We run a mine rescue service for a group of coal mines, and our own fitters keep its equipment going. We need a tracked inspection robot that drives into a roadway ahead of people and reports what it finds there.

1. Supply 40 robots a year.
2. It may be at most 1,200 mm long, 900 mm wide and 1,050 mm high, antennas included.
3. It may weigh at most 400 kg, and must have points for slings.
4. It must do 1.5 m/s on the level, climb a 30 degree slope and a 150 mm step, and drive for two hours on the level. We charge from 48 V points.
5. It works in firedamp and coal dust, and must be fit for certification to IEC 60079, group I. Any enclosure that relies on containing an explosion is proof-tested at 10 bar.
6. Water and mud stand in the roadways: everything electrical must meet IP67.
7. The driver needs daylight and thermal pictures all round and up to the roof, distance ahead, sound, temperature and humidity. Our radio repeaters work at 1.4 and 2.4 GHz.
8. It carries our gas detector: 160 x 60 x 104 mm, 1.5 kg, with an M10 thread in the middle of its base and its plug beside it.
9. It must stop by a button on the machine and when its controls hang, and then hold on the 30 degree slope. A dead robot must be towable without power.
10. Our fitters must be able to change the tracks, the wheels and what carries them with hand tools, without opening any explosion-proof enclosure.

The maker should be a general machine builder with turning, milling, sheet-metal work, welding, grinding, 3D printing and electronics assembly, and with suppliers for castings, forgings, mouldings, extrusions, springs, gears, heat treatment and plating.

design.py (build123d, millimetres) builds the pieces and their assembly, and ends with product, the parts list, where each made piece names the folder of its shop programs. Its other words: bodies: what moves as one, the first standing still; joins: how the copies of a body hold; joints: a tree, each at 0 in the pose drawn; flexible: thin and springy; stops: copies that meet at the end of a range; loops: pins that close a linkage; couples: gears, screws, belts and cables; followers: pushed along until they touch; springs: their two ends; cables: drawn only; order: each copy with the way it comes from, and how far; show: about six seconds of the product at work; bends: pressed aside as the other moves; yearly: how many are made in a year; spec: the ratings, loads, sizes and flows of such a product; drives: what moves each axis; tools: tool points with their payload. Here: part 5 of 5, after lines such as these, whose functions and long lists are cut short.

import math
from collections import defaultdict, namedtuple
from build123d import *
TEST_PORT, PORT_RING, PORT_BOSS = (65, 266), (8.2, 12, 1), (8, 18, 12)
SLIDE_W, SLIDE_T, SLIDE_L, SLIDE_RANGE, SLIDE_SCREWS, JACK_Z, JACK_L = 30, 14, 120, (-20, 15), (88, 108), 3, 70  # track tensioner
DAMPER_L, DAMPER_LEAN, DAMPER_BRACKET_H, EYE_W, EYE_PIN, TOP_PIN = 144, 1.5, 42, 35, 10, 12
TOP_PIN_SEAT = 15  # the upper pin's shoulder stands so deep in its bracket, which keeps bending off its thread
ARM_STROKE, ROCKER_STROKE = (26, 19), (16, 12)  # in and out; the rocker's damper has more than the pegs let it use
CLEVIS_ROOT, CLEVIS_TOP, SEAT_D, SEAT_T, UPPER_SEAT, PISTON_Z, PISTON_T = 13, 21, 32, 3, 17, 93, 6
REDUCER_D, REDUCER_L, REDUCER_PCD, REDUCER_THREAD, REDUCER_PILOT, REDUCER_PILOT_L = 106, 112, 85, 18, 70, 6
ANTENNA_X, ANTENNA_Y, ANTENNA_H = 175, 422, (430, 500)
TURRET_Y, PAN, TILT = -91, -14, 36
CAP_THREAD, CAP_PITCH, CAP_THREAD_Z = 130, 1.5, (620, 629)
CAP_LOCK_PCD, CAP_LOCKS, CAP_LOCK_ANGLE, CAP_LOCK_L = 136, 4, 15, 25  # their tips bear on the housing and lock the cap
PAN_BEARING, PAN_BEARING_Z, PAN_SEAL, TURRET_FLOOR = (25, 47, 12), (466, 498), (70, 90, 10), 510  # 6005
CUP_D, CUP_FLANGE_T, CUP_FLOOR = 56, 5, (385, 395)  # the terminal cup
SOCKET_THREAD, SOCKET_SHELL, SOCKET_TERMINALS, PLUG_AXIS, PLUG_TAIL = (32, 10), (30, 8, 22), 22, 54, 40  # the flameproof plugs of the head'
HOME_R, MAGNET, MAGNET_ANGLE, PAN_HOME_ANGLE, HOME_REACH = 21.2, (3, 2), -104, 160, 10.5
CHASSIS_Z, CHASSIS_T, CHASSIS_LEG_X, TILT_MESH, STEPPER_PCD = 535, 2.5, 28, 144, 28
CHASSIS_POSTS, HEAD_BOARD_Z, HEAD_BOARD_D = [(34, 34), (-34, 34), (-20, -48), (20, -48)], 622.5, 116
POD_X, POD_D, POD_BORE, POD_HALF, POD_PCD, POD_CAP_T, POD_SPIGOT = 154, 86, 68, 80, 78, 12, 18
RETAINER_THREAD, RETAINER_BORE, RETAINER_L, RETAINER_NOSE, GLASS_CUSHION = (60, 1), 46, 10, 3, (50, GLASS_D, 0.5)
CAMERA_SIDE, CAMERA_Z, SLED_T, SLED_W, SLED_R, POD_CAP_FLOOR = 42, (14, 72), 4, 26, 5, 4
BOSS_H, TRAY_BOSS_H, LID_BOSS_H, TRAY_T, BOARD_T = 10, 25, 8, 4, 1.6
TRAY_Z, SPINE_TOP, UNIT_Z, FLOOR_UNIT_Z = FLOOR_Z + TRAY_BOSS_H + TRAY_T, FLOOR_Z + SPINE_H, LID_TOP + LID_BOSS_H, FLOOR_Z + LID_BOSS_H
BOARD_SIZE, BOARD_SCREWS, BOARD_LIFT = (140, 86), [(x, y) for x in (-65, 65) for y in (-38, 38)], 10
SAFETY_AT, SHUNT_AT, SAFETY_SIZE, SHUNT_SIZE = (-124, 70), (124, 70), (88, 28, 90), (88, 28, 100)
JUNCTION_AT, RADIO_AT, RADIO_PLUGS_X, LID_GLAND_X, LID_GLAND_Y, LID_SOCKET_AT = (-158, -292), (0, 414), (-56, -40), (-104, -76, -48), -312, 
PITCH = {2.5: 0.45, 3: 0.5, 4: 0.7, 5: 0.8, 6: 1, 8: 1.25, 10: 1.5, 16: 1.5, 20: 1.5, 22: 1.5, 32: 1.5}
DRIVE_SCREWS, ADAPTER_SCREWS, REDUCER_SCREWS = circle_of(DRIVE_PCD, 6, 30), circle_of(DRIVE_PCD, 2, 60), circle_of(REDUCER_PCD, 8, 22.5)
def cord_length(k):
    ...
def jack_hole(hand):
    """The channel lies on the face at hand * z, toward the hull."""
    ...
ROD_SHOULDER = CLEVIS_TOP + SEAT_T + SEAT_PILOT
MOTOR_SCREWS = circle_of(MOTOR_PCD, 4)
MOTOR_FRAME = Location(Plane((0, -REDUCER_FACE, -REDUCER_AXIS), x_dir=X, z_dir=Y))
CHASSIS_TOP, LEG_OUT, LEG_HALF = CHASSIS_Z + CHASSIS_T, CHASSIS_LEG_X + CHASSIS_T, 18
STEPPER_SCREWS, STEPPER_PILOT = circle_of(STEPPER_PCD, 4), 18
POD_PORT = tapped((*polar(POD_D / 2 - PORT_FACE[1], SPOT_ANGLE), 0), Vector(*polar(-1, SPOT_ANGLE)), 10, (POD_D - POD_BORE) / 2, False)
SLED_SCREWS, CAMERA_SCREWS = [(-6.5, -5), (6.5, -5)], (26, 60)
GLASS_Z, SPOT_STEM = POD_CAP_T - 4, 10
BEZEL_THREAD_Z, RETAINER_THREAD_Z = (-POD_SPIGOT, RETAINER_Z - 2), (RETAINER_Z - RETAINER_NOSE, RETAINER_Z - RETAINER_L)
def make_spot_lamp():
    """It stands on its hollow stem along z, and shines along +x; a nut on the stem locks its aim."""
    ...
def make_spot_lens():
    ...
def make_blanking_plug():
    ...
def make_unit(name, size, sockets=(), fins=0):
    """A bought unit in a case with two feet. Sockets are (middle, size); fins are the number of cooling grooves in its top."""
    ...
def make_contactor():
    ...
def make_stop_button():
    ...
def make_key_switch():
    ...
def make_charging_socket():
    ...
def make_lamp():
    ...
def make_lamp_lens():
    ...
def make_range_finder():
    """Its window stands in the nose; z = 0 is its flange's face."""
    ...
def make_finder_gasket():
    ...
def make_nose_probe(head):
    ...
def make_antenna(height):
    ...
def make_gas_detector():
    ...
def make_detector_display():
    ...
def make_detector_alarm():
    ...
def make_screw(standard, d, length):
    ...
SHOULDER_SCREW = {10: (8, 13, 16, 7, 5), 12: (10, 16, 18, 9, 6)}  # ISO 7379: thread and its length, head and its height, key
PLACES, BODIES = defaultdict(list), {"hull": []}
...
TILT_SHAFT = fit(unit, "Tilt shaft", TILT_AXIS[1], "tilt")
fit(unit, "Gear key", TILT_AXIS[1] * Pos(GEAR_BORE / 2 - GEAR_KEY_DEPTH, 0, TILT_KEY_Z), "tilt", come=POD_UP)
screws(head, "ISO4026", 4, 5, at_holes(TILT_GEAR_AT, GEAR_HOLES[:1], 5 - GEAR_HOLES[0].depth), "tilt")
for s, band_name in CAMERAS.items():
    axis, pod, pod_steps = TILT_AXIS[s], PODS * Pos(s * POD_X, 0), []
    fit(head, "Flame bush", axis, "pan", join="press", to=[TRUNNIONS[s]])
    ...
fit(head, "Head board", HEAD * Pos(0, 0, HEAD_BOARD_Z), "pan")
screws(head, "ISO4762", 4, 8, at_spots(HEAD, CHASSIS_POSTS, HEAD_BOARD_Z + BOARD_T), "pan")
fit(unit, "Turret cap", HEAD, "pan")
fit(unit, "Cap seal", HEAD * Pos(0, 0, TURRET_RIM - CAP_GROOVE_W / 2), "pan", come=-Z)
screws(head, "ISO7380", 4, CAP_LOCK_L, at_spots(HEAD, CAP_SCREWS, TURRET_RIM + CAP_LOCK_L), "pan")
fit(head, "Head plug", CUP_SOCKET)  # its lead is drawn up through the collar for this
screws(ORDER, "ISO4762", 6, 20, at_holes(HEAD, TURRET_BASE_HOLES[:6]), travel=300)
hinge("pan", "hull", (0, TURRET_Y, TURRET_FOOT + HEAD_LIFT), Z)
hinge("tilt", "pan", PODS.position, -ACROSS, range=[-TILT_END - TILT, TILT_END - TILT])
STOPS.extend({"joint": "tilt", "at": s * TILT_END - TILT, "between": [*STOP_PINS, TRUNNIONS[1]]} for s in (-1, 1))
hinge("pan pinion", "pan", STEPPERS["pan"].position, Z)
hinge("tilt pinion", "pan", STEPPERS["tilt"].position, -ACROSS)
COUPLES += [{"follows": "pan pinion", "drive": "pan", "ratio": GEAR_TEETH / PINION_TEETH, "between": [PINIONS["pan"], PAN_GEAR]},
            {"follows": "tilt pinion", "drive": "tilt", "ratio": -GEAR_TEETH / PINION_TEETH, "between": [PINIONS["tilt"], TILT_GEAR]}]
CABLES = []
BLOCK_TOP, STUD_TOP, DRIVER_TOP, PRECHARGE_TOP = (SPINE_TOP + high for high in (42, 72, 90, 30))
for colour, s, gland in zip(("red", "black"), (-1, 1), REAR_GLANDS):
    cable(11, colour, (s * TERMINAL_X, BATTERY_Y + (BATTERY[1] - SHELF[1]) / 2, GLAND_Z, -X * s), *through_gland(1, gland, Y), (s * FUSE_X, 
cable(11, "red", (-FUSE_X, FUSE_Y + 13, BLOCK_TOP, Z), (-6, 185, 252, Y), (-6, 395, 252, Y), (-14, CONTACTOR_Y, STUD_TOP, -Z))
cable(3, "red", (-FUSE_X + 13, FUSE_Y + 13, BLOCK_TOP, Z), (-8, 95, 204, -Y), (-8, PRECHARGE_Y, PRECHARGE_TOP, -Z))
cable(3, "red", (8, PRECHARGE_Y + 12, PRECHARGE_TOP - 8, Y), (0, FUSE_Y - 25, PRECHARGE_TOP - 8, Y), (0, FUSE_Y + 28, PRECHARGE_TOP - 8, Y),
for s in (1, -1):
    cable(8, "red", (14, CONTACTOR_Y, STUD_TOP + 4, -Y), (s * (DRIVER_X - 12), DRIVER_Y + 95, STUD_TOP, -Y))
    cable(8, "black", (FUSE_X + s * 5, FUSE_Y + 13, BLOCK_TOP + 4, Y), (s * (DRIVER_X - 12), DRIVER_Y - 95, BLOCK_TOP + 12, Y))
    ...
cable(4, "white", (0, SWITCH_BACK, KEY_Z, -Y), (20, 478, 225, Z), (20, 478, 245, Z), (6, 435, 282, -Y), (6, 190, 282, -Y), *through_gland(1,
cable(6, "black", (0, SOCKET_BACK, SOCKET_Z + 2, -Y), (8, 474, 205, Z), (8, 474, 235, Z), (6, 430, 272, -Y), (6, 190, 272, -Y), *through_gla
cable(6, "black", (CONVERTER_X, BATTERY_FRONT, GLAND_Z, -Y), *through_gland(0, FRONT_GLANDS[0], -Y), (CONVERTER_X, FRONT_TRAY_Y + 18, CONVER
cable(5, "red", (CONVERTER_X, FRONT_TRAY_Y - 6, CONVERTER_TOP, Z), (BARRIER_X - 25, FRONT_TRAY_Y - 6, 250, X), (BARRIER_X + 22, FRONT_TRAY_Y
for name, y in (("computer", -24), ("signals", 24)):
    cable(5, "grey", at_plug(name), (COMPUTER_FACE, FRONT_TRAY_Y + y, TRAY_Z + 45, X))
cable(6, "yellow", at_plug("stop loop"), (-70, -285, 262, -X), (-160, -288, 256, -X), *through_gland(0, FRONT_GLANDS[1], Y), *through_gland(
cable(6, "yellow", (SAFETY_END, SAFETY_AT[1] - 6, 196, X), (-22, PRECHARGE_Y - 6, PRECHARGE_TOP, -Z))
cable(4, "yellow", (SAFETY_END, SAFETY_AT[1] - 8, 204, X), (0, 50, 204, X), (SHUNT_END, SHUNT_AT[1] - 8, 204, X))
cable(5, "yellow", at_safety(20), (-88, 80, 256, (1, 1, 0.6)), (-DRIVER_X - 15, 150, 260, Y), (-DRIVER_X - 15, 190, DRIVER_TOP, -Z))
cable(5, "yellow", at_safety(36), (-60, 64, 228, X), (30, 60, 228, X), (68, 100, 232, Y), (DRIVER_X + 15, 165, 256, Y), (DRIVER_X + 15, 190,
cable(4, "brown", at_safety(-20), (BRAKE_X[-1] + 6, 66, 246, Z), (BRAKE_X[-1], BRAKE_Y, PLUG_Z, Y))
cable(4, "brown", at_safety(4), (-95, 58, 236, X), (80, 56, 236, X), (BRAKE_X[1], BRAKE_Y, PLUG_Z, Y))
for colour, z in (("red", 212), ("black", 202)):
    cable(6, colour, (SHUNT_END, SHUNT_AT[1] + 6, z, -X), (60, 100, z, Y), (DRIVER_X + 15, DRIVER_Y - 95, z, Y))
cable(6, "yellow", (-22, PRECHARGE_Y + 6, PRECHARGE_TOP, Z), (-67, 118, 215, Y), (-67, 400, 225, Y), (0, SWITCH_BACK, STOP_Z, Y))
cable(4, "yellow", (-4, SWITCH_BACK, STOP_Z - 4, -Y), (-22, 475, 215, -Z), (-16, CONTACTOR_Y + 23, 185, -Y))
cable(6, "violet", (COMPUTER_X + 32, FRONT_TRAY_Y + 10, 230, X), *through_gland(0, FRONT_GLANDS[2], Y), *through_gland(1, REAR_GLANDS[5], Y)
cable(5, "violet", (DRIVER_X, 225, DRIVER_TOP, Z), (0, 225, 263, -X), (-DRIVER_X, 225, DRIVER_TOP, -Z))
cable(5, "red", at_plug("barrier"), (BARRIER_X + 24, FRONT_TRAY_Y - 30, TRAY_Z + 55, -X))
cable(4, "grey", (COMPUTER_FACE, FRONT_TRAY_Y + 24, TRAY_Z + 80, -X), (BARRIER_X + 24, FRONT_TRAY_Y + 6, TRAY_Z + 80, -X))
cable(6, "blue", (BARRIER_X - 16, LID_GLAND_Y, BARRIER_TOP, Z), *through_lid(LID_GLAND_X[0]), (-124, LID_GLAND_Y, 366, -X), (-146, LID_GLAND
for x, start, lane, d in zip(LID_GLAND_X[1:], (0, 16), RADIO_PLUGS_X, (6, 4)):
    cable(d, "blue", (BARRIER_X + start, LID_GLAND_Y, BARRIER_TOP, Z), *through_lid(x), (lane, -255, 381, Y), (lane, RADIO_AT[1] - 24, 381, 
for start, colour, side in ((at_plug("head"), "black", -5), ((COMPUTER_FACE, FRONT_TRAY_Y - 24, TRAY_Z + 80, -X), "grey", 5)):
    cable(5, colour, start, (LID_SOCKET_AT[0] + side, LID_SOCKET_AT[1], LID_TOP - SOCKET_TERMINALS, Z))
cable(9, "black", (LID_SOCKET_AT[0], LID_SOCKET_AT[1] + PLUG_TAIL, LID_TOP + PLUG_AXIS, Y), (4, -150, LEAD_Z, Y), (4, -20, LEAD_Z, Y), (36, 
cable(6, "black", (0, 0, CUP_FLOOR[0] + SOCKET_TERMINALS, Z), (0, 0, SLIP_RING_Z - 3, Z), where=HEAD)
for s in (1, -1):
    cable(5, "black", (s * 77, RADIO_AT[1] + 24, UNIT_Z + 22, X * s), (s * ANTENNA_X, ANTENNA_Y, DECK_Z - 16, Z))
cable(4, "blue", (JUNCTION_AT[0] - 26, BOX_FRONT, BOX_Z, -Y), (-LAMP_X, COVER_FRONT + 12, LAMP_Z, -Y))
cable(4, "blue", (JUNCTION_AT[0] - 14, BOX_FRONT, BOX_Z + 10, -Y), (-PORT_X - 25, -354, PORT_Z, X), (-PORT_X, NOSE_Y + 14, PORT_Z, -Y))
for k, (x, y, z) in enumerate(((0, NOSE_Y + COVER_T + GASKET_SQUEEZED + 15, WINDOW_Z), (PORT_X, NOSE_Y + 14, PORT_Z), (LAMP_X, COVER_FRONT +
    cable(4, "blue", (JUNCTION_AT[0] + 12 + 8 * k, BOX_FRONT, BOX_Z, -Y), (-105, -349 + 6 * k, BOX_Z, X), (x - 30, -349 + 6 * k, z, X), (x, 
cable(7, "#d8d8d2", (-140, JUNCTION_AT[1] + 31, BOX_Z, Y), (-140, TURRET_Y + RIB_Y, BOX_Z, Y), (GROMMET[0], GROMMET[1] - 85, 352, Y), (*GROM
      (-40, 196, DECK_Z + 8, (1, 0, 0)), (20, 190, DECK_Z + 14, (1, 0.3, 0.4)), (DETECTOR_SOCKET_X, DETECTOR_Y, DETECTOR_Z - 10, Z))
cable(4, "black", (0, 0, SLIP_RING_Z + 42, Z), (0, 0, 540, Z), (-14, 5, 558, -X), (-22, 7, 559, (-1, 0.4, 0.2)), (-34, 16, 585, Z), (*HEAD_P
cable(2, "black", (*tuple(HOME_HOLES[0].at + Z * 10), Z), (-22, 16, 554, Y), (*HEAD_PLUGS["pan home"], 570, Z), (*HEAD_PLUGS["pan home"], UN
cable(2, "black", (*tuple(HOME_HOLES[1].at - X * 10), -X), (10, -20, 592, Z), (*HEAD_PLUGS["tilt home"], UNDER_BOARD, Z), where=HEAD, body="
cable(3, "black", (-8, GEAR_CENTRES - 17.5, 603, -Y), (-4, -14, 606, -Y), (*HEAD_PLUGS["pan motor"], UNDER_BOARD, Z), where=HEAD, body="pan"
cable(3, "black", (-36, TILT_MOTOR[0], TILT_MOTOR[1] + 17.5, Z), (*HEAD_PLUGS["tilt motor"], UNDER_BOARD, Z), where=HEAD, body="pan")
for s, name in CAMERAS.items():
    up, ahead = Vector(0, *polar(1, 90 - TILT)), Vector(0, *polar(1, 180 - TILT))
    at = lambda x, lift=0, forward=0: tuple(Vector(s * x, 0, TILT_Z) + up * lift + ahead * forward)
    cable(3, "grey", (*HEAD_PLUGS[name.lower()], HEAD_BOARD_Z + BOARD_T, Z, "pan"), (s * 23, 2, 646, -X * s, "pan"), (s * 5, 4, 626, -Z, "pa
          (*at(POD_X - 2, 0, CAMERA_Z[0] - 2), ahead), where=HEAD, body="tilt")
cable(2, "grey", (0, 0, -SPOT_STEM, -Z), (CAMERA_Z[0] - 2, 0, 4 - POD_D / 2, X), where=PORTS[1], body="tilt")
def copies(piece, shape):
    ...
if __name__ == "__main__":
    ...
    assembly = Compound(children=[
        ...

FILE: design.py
        *copies("Computer", make_unit("Computer", (64, 86, 130), [((-34, y, z), (4, 16, 14)) for y in (-24, 0, 24) for z in (45, 80)], 3)),  # Computer
        *copies("Servo driver", make_unit("Servo driver", (50, 190, DRIVER_TOP - SPINE_TOP), [((0, 20, DRIVER_TOP - SPINE_TOP + 18), (30, 80, 36))])),  # Servo driver
        *copies("Fuse holder", make_unit("Fuse holder", (40, 50, 42))),  # Fuse holder
        *copies("Minus block", make_unit("Minus block", (40, 50, 42))),  # Minus block
        *copies("Contactor", make_contactor()),  # Contactor
        *copies("Precharge relay", make_unit("Precharge relay", (56, 24, PRECHARGE_TOP - SPINE_TOP))),  # Precharge relay
        *copies("Safety relay", make_unit("Safety relay", SAFETY_SIZE)),  # Safety relay
        *copies("Shunt regulator", make_unit("Shunt regulator", SHUNT_SIZE, fins=7)),  # Shunt regulator
        *copies("Junction box", make_unit("Junction box", (70, 62, 34))),  # Junction box
        *copies("Radio", make_unit("Radio", (140, 76, 40), [*(((s * 73, 24, 22), (8, 12, 12)) for s in (1, -1)), *(((x, 0, 44), (14, 14, 8)) for x in RADIO_PLUGS_X)])),  # Radio
        *copies("Stop button", make_stop_button()),  # Stop button
        *copies("Key switch", make_key_switch()),  # Key switch
        *copies("Charging socket", make_charging_socket()),  # Charging socket
        *copies("Lamp", make_lamp()),  # Lamp
        *copies("Lamp lens", make_lamp_lens()),  # Lamp lens
        *copies("Range finder", make_range_finder()),  # Range finder
        *copies("Finder gasket", make_finder_gasket()),  # Finder gasket
        *copies("Microphone", make_nose_probe(22)),  # Microphone
        *copies("Climate probe", make_nose_probe(16)),  # Climate probe
        *copies("Data antenna", make_antenna(ANTENNA_H[0])),  # Data antenna
        *copies("Video antenna", make_antenna(ANTENNA_H[1])),  # Video antenna
        *copies("Gas detector", make_gas_detector()),  # Gas detector
        *copies("Detector display", make_detector_display()),  # Detector display
        *copies("Detector alarm", make_detector_alarm()),  # Detector alarm
        *copies("Spot lamp", make_spot_lamp()),  # Spot lamp
        *copies("Spot lens", make_spot_lens()),  # Spot lens
        *copies("Blanking plug", make_blanking_plug()),  # Blanking plug
        *copies("Countersunk screw M4x12", make_screw("ISO10642", 4, 12)),  # Countersunk screw M4x12
        *copies("Countersunk screw M5x16", make_screw("ISO10642", 5, 16)),  # Countersunk screw M5x16
        *copies("Countersunk screw M6x20", make_screw("ISO10642", 6, 20)),  # Countersunk screw M6x20
        *copies("Countersunk screw M8x20", make_screw("ISO10642", 8, 20)),  # Countersunk screw M8x20
        *copies("Countersunk screw M8x25", make_screw("ISO10642", 8, 25)),  # Countersunk screw M8x25
        *copies("Hexagon bolt M8x70", make_screw("ISO4017", 8, JACK_L)),  # Hexagon bolt M8x70
        *copies("Set screw M4x5", make_screw("ISO4026", 4, 5)),  # Set screw M4x5
        *copies("Set screw M6x12", make_screw("ISO4026", 6, 12)),  # Set screw M6x12
        *copies("Cap screw M3x6", make_screw("ISO4762", 3, 6)),  # Cap screw M3x6
        *copies("Cap screw M3x8", make_screw("ISO4762", 3, 8)),  # Cap screw M3x8
        *copies("Cap screw M3x10", make_screw("ISO4762", 3, 10)),  # Cap screw M3x10
        *copies("Cap screw M4x8", make_screw("ISO4762", 4, 8)),  # Cap screw M4x8
        *copies("Cap screw M4x10", make_screw("ISO4762", 4, 10)),  # Cap screw M4x10
        *copies("Cap screw M4x20", make_screw("ISO4762", 4, 20)),  # Cap screw M4x20
        *copies("Cap screw M4x25", make_screw("ISO4762", 4, 25)),  # Cap screw M4x25
        *copies("Cap screw M5x12", make_screw("ISO4762", 5, 12)),  # Cap screw M5x12
        *copies("Cap screw M6x12", make_screw("ISO4762", 6, 12)),  # Cap screw M6x12
        *copies("Cap screw M6x20", make_screw("ISO4762", 6, 20)),  # Cap screw M6x20
        *copies("Cap screw M6x45", make_screw("ISO4762", 6, 45)),  # Cap screw M6x45
        *copies("Cap screw M8x16", make_screw("ISO4762", 8, 16)),  # Cap screw M8x16
        *copies("Cap screw M8x20", make_screw("ISO4762", 8, 20)),  # Cap screw M8x20
        *copies("Cap screw M8x25", make_screw("ISO4762", 8, 25)),  # Cap screw M8x25
        *copies("Cap screw M8x30", make_screw("ISO4762", 8, 30)),  # Cap screw M8x30
        *copies("Cap screw M10x90", make_screw("ISO4762", 10, 90)),  # Cap screw M10x90
        *copies("Button screw M3x6", make_screw("ISO7380", 3, 6)),  # Button screw M3x6
        *copies("Button screw M4x25", make_screw("ISO7380", 4, CAP_LOCK_L)),  # Button screw M4x25
        *copies("Button screw M5x10", make_screw("ISO7380", 5, 10)),  # Button screw M5x10
        *copies("Button screw M8x20", make_screw("ISO7380", 8, 20)),  # Button screw M8x20
    ])


def thread(male, d, start, end, pitch=None):
    return {"male": male, "d": d, "pitch": pitch or PITCH[d], "from": listed(start), "to": listed(end)}


def hole_thread(h):
    return thread(False, h.d, h.at, h.at + h.way * h.depth)


def spacer_threads(d, high, stud):
    return [thread(True, d, (0, 0, 0), (0, 0, -stud)), thread(False, d, (0, 0, high), (0, 0, high - min(9, high - 3)))]


def shoulder_threads(d, length):
    size, tail = SHOULDER_SCREW[d][:2]
    return [thread(True, size, (0, 0, -length), (0, 0, -length - tail))]


def retainer_thread(male, ends):
    return thread(male, RETAINER_THREAD[0], *((0, 0, z) for z in ends), RETAINER_THREAD[1])


def shell_thread(male):
    return thread(male, SOCKET_SHELL[0], *((0, 0, z) for z in SOCKET_SHELL[1:]), 1.5)


REDUCER_THREADS = [*(thread(False, 8, *((MOTOR_FRAME * Pos(x, y, z)).position for z in (0, 15))) for x, y in MOTOR_SCREWS), *(thread(False, 8, (x, y, 0), (x, y, -REDUCER_THREAD)) for x, y in REDUCER_SCREWS)]
CAMERA_THREADS = [thread(False, 3, (0, -CAMERA_SIDE / 2, z), (0, 7 - CAMERA_SIDE / 2, z)) for z in CAMERA_SCREWS]
GREY, YELLOW, BLACK = "#9d9ba3 paint", "#e6b92c paint", "black paint"
GOLD, BRIGHT, ZINC, OILED, POLISHED = "brass", "nickel", "zinc steel", "blackened steel", "chrome"
REDUCER = "bevel planetary reducer 20:1, size 110, hollow output 32, tapped face, 260 N m, 500 N m peak"
SERVO = "servo motor 48 V 3 kW 3000 rpm, flange 130, with encoder and spring-applied brake of 12 N m"
STEPPER = "geared stepper motor 24 V 1 A 0.1 N m, size 35 x 28, 71:1, with magnetic absolute encoder"
DETECTOR_NAME = "intrinsically safe detector for methane, carbon monoxide, carbon dioxide and oxygen, Ex ib I, IP67, 12 V 2 W"
LAMP = "intrinsically safe LED lamp, Ex ib I, IP67, 12 V 3 W, M16, with potted lead"
ARM_DAMPER, ROCKER_DAMPER = (f"oil damper for a coil spring, stroke {sum(stroke)}, 1500 N s/m" for stroke in (ARM_STROKE, ROCKER_STROKE))
SCREW_CLASS = {8: " 10.9"}  # the other headed screws are 8.8

product = {
    "name": "Tracked mine inspection robot",
    "yearly": 40,
    "pieces": {
        "Hull tub": {"folder": "hull_tub", "material": "structural steel S355", "finish": GREY},
        "Hull side": {"folder": "hull_side", "material": "structural steel S355", "finish": GREY},
        "Front bulkhead": {"folder": "front_bulkhead", "material": "structural steel S355", "finish": GREY},
        "Rear bulkhead": {"folder": "rear_bulkhead", "material": "structural steel S355", "finish": GREY},
        "Top flange": {"folder": "top_flange", "material": "structural steel S355", "finish": GREY},
        "Side carrier": {"folder": "side_carrier", "material": "structural steel S355", "finish": GREY},
        "Stop peg": {"folder": "stop_peg", "material": "structural steel S355", "finish": GREY},
        "Entry pad": {"folder": "entry_pad", "material": "structural steel S355", "finish": GREY},
        "Drive boss": {"folder": "drive_boss", "material": "structural steel S355", "finish": GREY},
        "Floor spine": {"folder": "floor_spine", "material": "structural steel S355", "finish": GREY},
        "Floor rib": {"folder": "floor_rib", "material": "structural steel S355", "finish": GREY},
        "Tow lug": {"folder": "tow_lug", "material": "structural steel S355", "finish": GREY},
        "Lifting lug": {"folder": "lifting_lug", "material": "structural steel S355", "finish": GREY},
        "Equipment lid": {"folder": "equipment_lid", "material": "structural steel S355", "finish": GREY},
        "Battery lid": {"folder": "battery_lid", "material": "structural steel S355", "finish": GREY},
        "Drive lid": {"folder": "drive_lid", "material": "structural steel S355", "finish": GREY},
        "Lid rib": {"folder": "lid_rib", "material": "structural steel S355", "finish": GREY},
        "Lid handle": {"folder": "lid_handle", "material": "structural steel S355", "finish": GREY},
        "Cover deck": {"folder": "cover_deck", "material": "steel DC01", "finish": YELLOW},
        "Cover tail": {"folder": "cover_tail", "material": "steel DC01", "finish": YELLOW},
        "Cover nose": {"folder": "cover_nose", "material": "steel DC01", "finish": YELLOW},
        "Cover sill": {"folder": "cover_sill", "material": "steel DC01", "finish": YELLOW},
        "Cover hood": {"folder": "cover_hood", "material": "steel DC01", "finish": YELLOW},
        "Cover hump": {"folder": "cover_hump", "material": "steel DC01", "finish": YELLOW},
        "Cover side": {"folder": "cover_side", "material": "steel DC01", "finish": YELLOW},
        "Cover shoulder": {"folder": "cover_shoulder", "material": "steel DC01", "finish": YELLOW},
        "Cover cheek": {"folder": "cover_cheek", "material": "steel DC01", "finish": YELLOW},
        "Cover bevel": {"folder": "cover_bevel", "material": "steel DC01", "finish": YELLOW},
        "Cover gusset": {"folder": "cover_gusset", "material": "steel DC01", "finish": YELLOW},
        "Cover ramp": {"folder": "cover_ramp", "material": "steel DC01", "finish": YELLOW},
        "Hump side": {"folder": "hump_side", "material": "steel DC01", "finish": YELLOW},
        "Collar": {"folder": "collar", "material": "mild steel S235", "finish": YELLOW},
        "Collar plate": {"folder": "collar_plate", "material": "mild steel S235", "finish": YELLOW},
        "Cover rib": {"folder": "cover_rib", "material": "mild steel S235", "finish": YELLOW},
        "Cover foot": {"folder": "cover_foot", "material": "mild steel S235", "finish": YELLOW},
        "Deck doubler": {"folder": "deck_doubler", "material": "mild steel S235", "finish": YELLOW},
        "Detector post": {"folder": "detector_post", "material": "stainless steel 303", "finish": POLISHED},
        "Road wheel": {"folder": "road_wheel", "material": "steel C45", "finish": GOLD},
        "Front wheel": {"folder": "road_wheel", "material": "steel C45", "finish": ZINC},
        "Idler wheel": {"folder": "idler_wheel", "material": "steel C45", "finish": BRIGHT},
        "Return roller": {"folder": "return_roller", "material": "steel C45", "finish": GOLD},
        "Hub cap": {"folder": "hub_cap", "material": "free-cutting steel 11SMnPb30", "finish": GOLD},
        "Bright hub cap": {"folder": "hub_cap", "material": "free-cutting steel 11SMnPb30", "finish": ZINC},
        "Roller cap": {"folder": "roller_cap", "material": "free-cutting steel 11SMnPb30", "finish": GOLD},
        "Wheel axle": {"folder": "wheel_axle", "material": "steel C45", "finish": ZINC},
        "Roller axle": {"folder": "roller_axle", "material": "steel C45", "finish": ZINC},
        "Wheel hub": {"folder": "wheel_hub", "material": "steel C45", "finish": GOLD},
        "Pivot hub": {"folder": "pivot_hub", "material": "steel C45", "finish": BRIGHT},
        "Pivot cap": {"folder": "pivot_cap", "material": "free-cutting steel 11SMnPb30", "finish": BRIGHT},
        "Pivot bush": {"folder": "pivot_bush", "material": "phosphor bronze"},
        "Pivot pin": {"folder": "pivot_pin", "material": "steel C45", "finish": BRIGHT},
        "Pin washer": {"folder": "pin_washer", "material": "free-cutting steel 11SMnPb30", "finish": ZINC},
        "Swing arm": {"folder": "swing_arm", "material": "structural steel S355", "finish": GOLD},
        "Right rocker": {"folder": "right_rocker", "material": "structural steel S355", "finish": BRIGHT, "threads": [hole_thread(jack_hole(1))]},
        "Left rocker": {"folder": "left_rocker", "material": "structural steel S355", "finish": BRIGHT, "threads": [hole_thread(jack_hole(-1))]},
        "Idler slide": {"folder": "idler_slide", "material": "alloy steel 42CrMo4", "finish": BRIGHT},
        "Damper bracket": {"folder": "damper_bracket", "material": "structural steel S355", "finish": BRIGHT},
        "Roller bracket": {"folder": "roller_bracket", "material": "structural steel S355", "finish": BRIGHT},
        "Roller post": {"folder": "roller_post", "material": "structural steel S355", "finish": BRIGHT},
        "Clevis": {"folder": "clevis", "material": "structural steel S355", "finish": GOLD},
        "Spring seat": {"folder": "spring_seat", "material": "free-cutting steel 11SMnPb30", "finish": ZINC},
        "Spring": {"folder": "spring", "material": "spring steel", "finish": BLACK},
        "Rocker spring": {"folder": "rocker_spring", "material": "spring steel", "finish": BLACK},
        "Sprocket": {"folder": "sprocket", "material": "wear steel 450 HB", "finish": BLACK},
        "Sprocket hub": {"folder": "sprocket_hub", "material": "steel C45", "finish": BRIGHT},
        "Drive shaft": {"folder": "drive_shaft", "material": "alloy steel 42CrMo4", "finish": OILED},
        "Reducer adapter": {"folder": "reducer_adapter", "material": "steel C45", "finish": BRIGHT},
        "Cartridge": {"folder": "cartridge", "material": "steel C45", "finish": BRIGHT},
        "Seal cover": {"folder": "seal_cover", "material": "steel C45", "finish": BRIGHT},
        "Turret base": {"folder": "turret_base", "material": "stainless steel 304", "finish": POLISHED},
        "Pan spindle": {"folder": "pan_spindle", "material": "stainless steel 303"},
        "Terminal cup": {"folder": "terminal_cup", "material": "stainless steel 303", "threads": [thread(False, SOCKET_THREAD[0], *((0, 0, z) for z in CUP_FLOOR))]},
        "Bearing spacer": {"folder": "bearing_spacer", "material": "stainless steel 303"},
        "Turret floor": {"folder": "turret_floor", "material": "stainless steel 304", "finish": POLISHED},
        "Turret body": {"folder": "turret_body", "material": "stainless steel 304", "finish": POLISHED, "threads": [thread(False, CAP_THREAD, (0, 0, CAP_THREAD_Z[1]), (0, 0, CAP_THREAD_Z[0]), CAP_PITCH)]},
        "Turret cap": {"folder": "turret_cap", "material": "stainless steel 304", "finish": POLISHED, "threads": [thread(True, CAP_THREAD, (0, 0, CAP_THREAD_Z[1]), (0, 0, CAP_THREAD_Z[0]), CAP_PITCH)]},
        "Trunnion": {"folder": "trunnion", "material": "stainless steel 304", "finish": POLISHED},
        "Flame bush": {"folder": "flame_bush", "material": "phosphor bronze"},
        "Tilt shaft": {"folder": "tilt_shaft", "material": "stainless steel 304"},
        "Head gear": {"folder": "head_gear", "material": "brass C360"},
        "Head pinion": {"folder": "head_pinion", "material": "steel C45", "finish": OILED},
        "Motor chassis": {"folder": "motor_chassis", "material": "stainless steel 304"},
        "Head board": {"folder": "head_board", "material": "FR4"},
        "Pod tube": {"folder": "pod_tube", "material": "stainless steel 304", "finish": POLISHED, "threads": [hole_thread(POD_PORT)]},
        "Pod hub": {"folder": "pod_hub", "material": "stainless steel 304", "finish": POLISHED},
        "Pod bezel": {"folder": "pod_bezel", "material": "stainless steel 304", "finish": POLISHED, "threads": [retainer_thread(False, BEZEL_THREAD_Z)]},
        "Window retainer": {"folder": "window_retainer", "material": "brass C360", "threads": [retainer_thread(True, RETAINER_THREAD_Z)]},
        "Window guard": {"folder": "window_guard", "material": "stainless steel 304", "finish": POLISHED},
        "Pod cap": {"folder": "pod_cap", "material": "stainless steel 304", "finish": POLISHED},
        "Visor": {"folder": "visor", "material": "stainless steel 304", "finish": POLISHED},
        "Camera sled": {"folder": "camera_sled", "material": "stainless steel 304"},
        "Equipment tray": {"folder": "equipment_tray", "material": "mild steel S235", "finish": ZINC},
        "Supply board": {"folder": "supply_board", "material": "FR4"},
        "Track": {"bought": "rubber track 150 x 60 x 39, steel cores and cords, flame-retardant and antistatic", "material": "rubber", "finish": "black rubber", "grams": 12000},
        "Reducer housing": {"bought": REDUCER, "material": "aluminium", "finish": "dark grey paint", "grams": 6500, "threads": REDUCER_THREADS},
        "Reducer output": {"bought": REDUCER, "material": "steel", "grams": 1800},
        "Reducer input": {"bought": REDUCER, "material": "steel", "grams": 900},
        "Drive motor": {"bought": SERVO, "material": "aluminium", "finish": "black paint", "grams": 8200},
        "Drive rotor": {"bought": SERVO, "material": "steel", "grams": 3000},
        "Drive bearing cone": {"bought": "tapered roller bearing 30207", "material": "steel", "grams": 215},
        "Drive bearing cup": {"bought": "tapered roller bearing 30207", "material": "steel", "grams": 115},
        "Wheel bearing inner ring": {"bought": "BEARING 6204 2RS C3", "material": "steel"},
        "Wheel bearing outer ring": {"bought": "BEARING 6204 2RS C3", "material": "steel"},
        "Roller bearing inner ring": {"bought": "BEARING 6002 2RS C3", "material": "steel"},
        "Roller bearing outer ring": {"bought": "BEARING 6002 2RS C3", "material": "steel"},
        "Pan bearing inner ring": {"bought": "BEARING 6005"},
        "Pan bearing outer ring": {"bought": "BEARING 6005"},
        "Tilt bearing inner ring": {"bought": "BEARING 6004"},
        "Tilt bearing outer ring": {"bought": "BEARING 6004"},
        "Drive seal": {"bought": "shaft seal DIN 3760 35 x 52 x 7", "material": "rubber NBR", "finish": "black rubber"},
        "Pan seal": {"bought": "shaft seal DIN 3760 70 x 90 x 10", "material": "rubber NBR", "finish": "black rubber"},
        "Tilt seal": {"bought": "shaft seal DIN 3760 25 x 42 x 7", "material": "rubber NBR", "finish": "black rubber"},
        "Pivot seal": {"bought": "shaft seal DIN 3760 35 x 45 x 7", "material": "rubber NBR", "finish": "black rubber"},
        "Grease nipple": {"bought": "grease nipple DIN 71412 A M6", "material": "steel", "finish": ZINC, "threads": [thread(True, 6, (0, 0, 0), (0, 0, -5.5))]},
        "Equipment lid seal": {"bought": f"O-ring of 3 mm cord, {cord_length(0)} long", "material": "rubber NBR", "finish": "black rubber"},
        "Battery lid seal": {"bought": f"O-ring of 3 mm cord, {cord_length(1)} long", "material": "rubber NBR", "finish": "black rubber"},
        "Drive lid seal": {"bought": f"O-ring of 3 mm cord, {cord_length(2)} long", "material": "rubber NBR", "finish": "black rubber"},
        "Spigot seal": {"bought": "ORING 68x2"},
        "Pod seal": {"bought": "ORING 64x2"},
        "Flange seal": {"bought": "ORING 104x2"},
        "Spindle seal": {"bought": "ORING 30x2"},
        "Adapter seal": {"bought": "ORING 104x2"},
        "Cup seal": {"bought": "ORING 44x2"},
        "Pivot cap seal": {"bought": "ORING 38x2"},
        "Drive shim": {"bought": "shim ring DIN 988 35 x 45 x 0.5", "material": "steel"},
        "Drive circlip": {"bought": "circlip DIN 471 35 x 1.5", "material": "spring steel", "flexible": True},
        "Sprocket circlip": {"bought": "circlip DIN 471 56 x 2", "material": "spring steel", "flexible": True},
        "Port ring": {"bought": "copper sealing ring DIN 7603 A 8 x 12", "material": "copper"},
        "Cap seal": {"bought": "ORING 126x3"},
        "Drive key": {"bought": "parallel key DIN 6885 A 10 x 8 x 45", "material": "steel"},
        "Gear key": {"bought": "parallel key DIN 6885 A 4 x 4 x 14", "material": "steel"},
        "Chassis dowel": {"bought": "ISO2338 5x35"},
        "Stop pin": {"bought": "ISO2338 4x14"},
        "Home magnet": {"bought": "MAGNET 3x2"},
        "Arm damper body": {"bought": ARM_DAMPER, "material": "steel", "finish": BLACK, "grams": 170},
        "Arm damper rod": {"bought": ARM_DAMPER, "material": "steel", "finish": "chrome", "grams": 50, "threads": [thread(True, 8, (0, 0, ROD_SHOULDER), (0, 0, CLEVIS_ROOT))]},
        "Rocker damper body": {"bought": ROCKER_DAMPER, "material": "steel", "finish": BLACK, "grams": 170},
        "Rocker damper rod": {"bought": ROCKER_DAMPER, "material": "steel", "finish": "chrome", "grams": 50, "threads": [thread(True, 8, (0, 0, ROD_SHOULDER), (0, 0, CLEVIS_ROOT))]},
        "Buffer": {"bought": "bump stop of polyurethane rubber, 90 Shore A, 19 x 18, for a 10 mm rod", "material": "rubber", "finish": "black rubber"},
        "Stop ring": {"bought": "buffer ring of polyurethane rubber, 90 Shore A, 38 x 20, for a 20 mm pin", "material": "rubber", "finish": "black rubber"},
        "Lower damper pin": {"bought": "shoulder screw ISO 7379 10 x 35, M8", "material": "steel", "finish": ZINC, "threads": shoulder_threads(EYE_PIN, EYE_W)},
        "Upper damper pin": {"bought": "shoulder screw ISO 7379 12 x 50, M10", "material": "steel", "finish": ZINC, "threads": shoulder_threads(TOP_PIN, EYE_W + TOP_PIN_SEAT)},
        "Lock nut M8": {"bought": "ISO7040 M8"},
        "Nut M8": {"bought": "ISO4032 M8"},
        "Washer M8": {"bought": "ISO7089 M8 300 HV", "material": "steel", "finish": ZINC},
        "Nut M3": {"bought": "ISO4032 M3"},
        "Thin nut M16": {"bought": "ISO4035 M16x1.5"},
        "Thin nut M12": {"bought": "ISO4035 M12x1"},
        "Thin nut M10": {"bought": "ISO4035 M10"},
        "Spindle nut": {"bought": "bearing lock nut KM4, M20 x 1", "material": "steel", "threads": [thread(False, 20, (0, 0, 0), (0, 0, 6), 1)]},
        "Weld boss": {"bought": "weld boss M6 x 10, tapped through", "material": "mild steel S235", "finish": GREY, "threads": [thread(False, 6, (0, 0, BOSS_H), (0, 0, 0))]},
        "Tray boss": {"bought": "weld boss M6 x 25, tapped through", "material": "mild steel S235", "finish": GREY, "threads": [thread(False, 6, (0, 0, TRAY_BOSS_H), (0, 0, 0))]},
        "Lid boss": {"bought": "weld boss M4 x 8, tapped through", "material": "mild steel S235", "finish": GREY, "threads": [thread(False, 4, (0, 0, LID_BOSS_H), (0, 0, 0))]},
        "Floor boss": {"bought": "weld boss M4 x 8, 14 across, tapped through", "material": "mild steel S235", "finish": GREY, "threads": [thread(False, 4, (0, 0, LID_BOSS_H), (0, 0, 0))]},
        "Port boss": {"bought": "weld boss M8 x 12, tapped through", "material": "mild steel S235", "finish": GREY, "threads": [thread(False, 8, (0, 0, PORT_BOSS[2]), (0, 0, 0))]},
        "Weld stud": {"bought": "weld stud ISO 13918 PT M3 x 10", "material": "mild steel S235", "threads": [thread(True, 3, (0, 0, 0), (0, 0, 10))]},
        "Board spacer": {"bought": "hexagon spacer M3 x 10, male and female", "material": "brass", "threads": spacer_threads(3, BOARD_LIFT, 5)},
        "Chassis spacer": {"bought": "hexagon spacer M4 x 25, male and female", "material": "brass", "threads": spacer_threads(4, CHASSIS_Z - TURRET_FLOOR, 6)},
        "Head board spacer": {"bought": "hexagon spacer M4 x 85, male and female", "material": "brass", "threads": spacer_threads(4, HEAD_BOARD_Z - CHASSIS_TOP, 8)},
        "Cable gland": {"bought": "flameproof cable gland M16 x 1.5, IP68", "material": "brass", "finish": "nickel", "threads": [thread(True, 16, (0, 0, 0), (0, 0, -8))]},
        "Power gland": {"bought": "flameproof cable gland M20 x 1.5, IP68", "material": "brass", "finish": "nickel", "threads": [thread(True, 20, (0, 0, 0), (0, 0, -8))]},
        "Head socket": {"bought": "flameproof socket M32 x 1.5, IP68, 14 poles of 5 A, with cage clamp terminals", "material": "brass", "finish": "nickel", "grams": 130,
                        "threads": [thread(True, SOCKET_THREAD[0], (0, 0, 0), (0, 0, -SOCKET_THREAD[1])), shell_thread(True)]},
        "Head plug": {"bought": "flameproof angle plug, IP68, 14 poles of 5 A, keyed, with gland and locked coupling nut", "material": "brass", "finish": "nickel", "grams": 170, "threads": [shell_thread(False)]},
        "Grommet": {"bought": "grommet for an 11 mm hole", "material": "rubber", "finish": "black rubber"},
        "Stepper": {"bought": STEPPER, "material": "steel", "finish": "black paint", "grams": 380, "threads": [thread(False, 3, (x, y, 0), (x, y, -7)) for x, y in STEPPER_SCREWS]},
        "Stepper shaft": {"bought": STEPPER, "material": "steel", "grams": 40},
        "Home switch": {"bought": "Hall switch M4, 5 V", "material": "brass", "finish": "nickel", "threads": [thread(True, 4, (0, 0, 0), (0, 0, -HOME_REACH))]},
        "Slip ring stator": {"bought": "sealed capsule slip ring 12.5 mm with flange gasket, 18 ways of 2 A", "material": "PC", "finish": "black plastic", "grams": 15},
        "Slip ring rotor": {"bought": "sealed capsule slip ring 12.5 mm with flange gasket, 18 ways of 2 A", "material": "PC", "finish": "black plastic", "grams": 8},

        "Daylight window": {"bought": "tempered glass window 58 x 8", "material": "glass", "finish": "clear", "grams": 53},
        "Thermal window": {"bought": "germanium window 58 x 8", "material": "glass", "finish": "#23262e plastic", "grams": 112},
        "Window cushion": {"bought": "PTFE flat gasket 50 x 58 x 0.5", "material": "PTFE", "finish": "white plastic"},
        "Daylight camera": {"bought": "Ethernet zoom camera with infrared lamps, widest picture 60 x 36 degrees, 12 V 5 W", "material": "aluminium", "finish": "black paint", "grams": 220, "threads": CAMERA_THREADS},
        "Thermal camera": {"bought": "Ethernet thermal camera 384 x 288, picture 45 x 34 degrees, 12 V 3 W", "material": "aluminium", "finish": "black paint", "grams": 180, "threads": CAMERA_THREADS},
        "Battery": {"bought": "lithium iron phosphate battery 48 V 40 Ah, 150 A, 300 A peak, potted, with protection board, key input and thermistor", "material": "steel", "finish": "blue paint", "grams": 18000},
        "Converter": {"bought": "isolated DC converter 48 V to 24 V 150 W, fused", "material": "aluminium", "finish": "aluminium", "grams": 400},
        "Safety barrier": {"bought": "intrinsic safety barrier unit, group I: two isolated supplies 12 V 1.3 A, Ethernet and RS-485 isolators", "material": "aluminium", "finish": "blue paint", "grams": 550},
        "Computer": {"bought": "fanless computer 24 V 25 W with CAN, RS-485, digital outputs, inertial unit and Ethernet switch", "material": "aluminium", "finish": "dark grey paint", "grams": 1100},
        "Servo driver": {"bought": "servo driver 48 V, 75 A, 150 A peak, CAN, with brake output and two STO inputs", "material": "aluminium", "finish": "black paint", "grams": 1400},
        "Fuse holder": {"bought": "fuse holder with fuse 58 V 200 A", "material": "PA6", "finish": "black plastic", "grams": 130},
        "Minus block": {"bought": "terminal block 250 A", "material": "PA6", "finish": "blue plastic", "grams": 140},
        "Contactor": {"bought": "sealed contactor 200 A with mirror contact, coil 24 V 2 W", "material": "PA6", "finish": "black plastic", "grams": 430},
        "Precharge relay": {"bought": "precharge relay 58 V 10 A with resistor 47 ohm 25 W, coil 24 V", "material": "aluminium", "finish": "aluminium", "grams": 110},
        "Safety relay": {"bought": "safety relay with force-guided contacts, six make and one break, 24 V 6 A, coil 24 V 2 W", "material": "PA6", "finish": "yellow plastic", "grams": 240},
        "Shunt regulator": {"bought": "shunt regulator 57 V 60 A with brake resistor 1 ohm, 5 kJ, and thermostat", "material": "aluminium", "finish": "aluminium", "grams": 520},
        "Junction box": {"bought": "junction box for intrinsically safe circuits, antistatic, IP67", "material": "PC", "finish": "blue plastic", "grams": 160},
        "Radio": {"bought": "intrinsically safe mesh radio, Ex ib I, IP67, 12 V 8 W, with sealed M12 and N sockets", "material": "aluminium", "finish": "dark grey paint", "grams": 650},
        "Stop button": {"bought": "flameproof emergency stop button M22, IP67, two break contacts 24 V 3 A", "material": "PA6", "finish": "red plastic", "grams": 110, "threads": [thread(True, 22, (0, 0, 0), (0, 0, -16))]},
        "Key switch": {"bought": "flameproof key switch M22, IP67, 58 V 1 A", "material": "brass", "finish": "nickel", "grams": 120, "threads": [thread(True, 22, (0, 0, 0), (0, 0, -16))]},
        "Charging socket": {"bought": "capped flameproof charging socket M16, IP67, two poles of 58 V 10 A", "material": "brass", "finish": "nickel", "grams": 70, "threads": [thread(True, 16, (0, 0, 0), (0, 0, -16))]},
        "Lamp": {"bought": LAMP, "material": "stainless steel", "finish": "chrome", "grams": 60, "threads": [thread(True, 16, (0, 0, 0), (0, 0, -12))]},
        "Lamp lens": {"bought": LAMP, "material": "glass", "finish": "#eef3ff plastic", "grams": 6},
        "Range finder": {"bought": "intrinsically safe laser range finder, Ex ib op is I, IP67, 12 V 1 W, with potted lead", "material": "PC", "finish": "black plastic", "grams": 45},
        "Finder gasket": {"bought": "flat gasket for the range finder, 1 thick", "material": "rubber NBR", "finish": "black rubber"},
        "Microphone": {"bought": "intrinsically safe panel microphone, Ex ib I, IP67, 12 V, M12, with potted lead", "material": "stainless steel", "finish": "blackened steel", "grams": 25, "threads": [thread(True, 12, (0, 0, 0), (0, 0, -14), 1)]},
        "Climate probe": {"bought": "intrinsically safe temperature and humidity probe, Ex ib I, IP67, 12 V, M12, with potted lead", "material": "stainless steel", "finish": "blackened steel", "grams": 20, "threads": [thread(True, 12, (0, 0, 0), (0, 0, -14), 1)]},
        "Data antenna": {"bought": "whip antenna 2.4 GHz, IP67, sealed 50 ohm N socket", "material": "stainless steel", "finish": "chrome", "grams": 180, "threads": [thread(True, 16, (0, 0, 0), (0, 0, -16))]},
        "Video antenna": {"bought": "whip antenna 1.4 GHz, IP67, sealed 50 ohm N socket", "material": "stainless steel", "finish": "chrome", "grams": 220, "threads": [thread(True, 16, (0, 0, 0), (0, 0, -16))]},
        "Gas detector": {"bought": DETECTOR_NAME, "material": "stainless steel", "finish": "stainless steel", "grams": 1500, "threads": [thread(False, 10, (0, 0, 0), (0, 0, 16))]},
        "Detector display": {"bought": DETECTOR_NAME, "material": "PC", "finish": "#8e1c1c plastic", "grams": 10},
        "Detector alarm": {"bought": DETECTOR_NAME, "material": "PC", "finish": "red plastic", "grams": 8},
        "Spot lamp": {"bought": "flameproof LED spot lamp 12 V 3 W, stem M10 with seal", "material": "stainless steel", "finish": "chrome", "grams": 190, "threads": [thread(True, 10, (0, 0, 6), (0, 0, -SPOT_STEM))]},
        "Spot lens": {"bought": "flameproof LED spot lamp 12 V 3 W, stem M10 with seal", "material": "glass", "finish": "clear", "grams": 5},
        "Blanking plug": {"bought": "screw plug M10 with collar and seal", "material": "stainless steel", "finish": "chrome", "threads": [thread(True, 10, (0, 0, 0), (0, 0, -SPOT_STEM))]},
        **{piece: {"bought": f"{standard} M{d}x{length}{SCREW_CLASS.get(d, '')}"} for piece, (standard, d, length) in SCREWS.items()},
    },
    "bodies": BODIES,
    "joins": JOINS,
    "joints": JOINTS,
    "stops": STOPS,
    "loops": LOOPS,
    "couples": COUPLES,
    "followers": FOLLOWERS,
    "springs": SPRINGS,
    "bends": BENDS,
    "drives": DRIVES,
    "tools": [{"on": f"{band_name} camera-1", "at": listed((PODS * Pos(s * POD_X, 0, POD_HALF)).position), "payload_kg": 1} for s, band_name in CAMERAS.items()],
    "cables": CABLES,
    "order": ORDER,
    "show": [{"light": True, "seconds": 0.3}, {"move": {"left track": 540, "right track": 540}, "seconds": 1.8}, {"move": {"tilt": -TILT, "pan": -70}, "seconds": 1.2}, {"move": {"pan": 110, "tilt": 90 - TILT}, "seconds": 1.6},
             {"move": {"pan": 0, "tilt": 0, "left track": 720, "right track": 360}, "seconds": 1.4}],
    "spec": {"size": [1040, 800, 928], "grams": 300000, "volts": 48, "ip": 67, "run_hours": 2,
             "loads": [*({"joint": f"{name} track", "newton_metres": 170} for name in SIDES), {"in": TUB_COPY, "bar": 10}]},
}
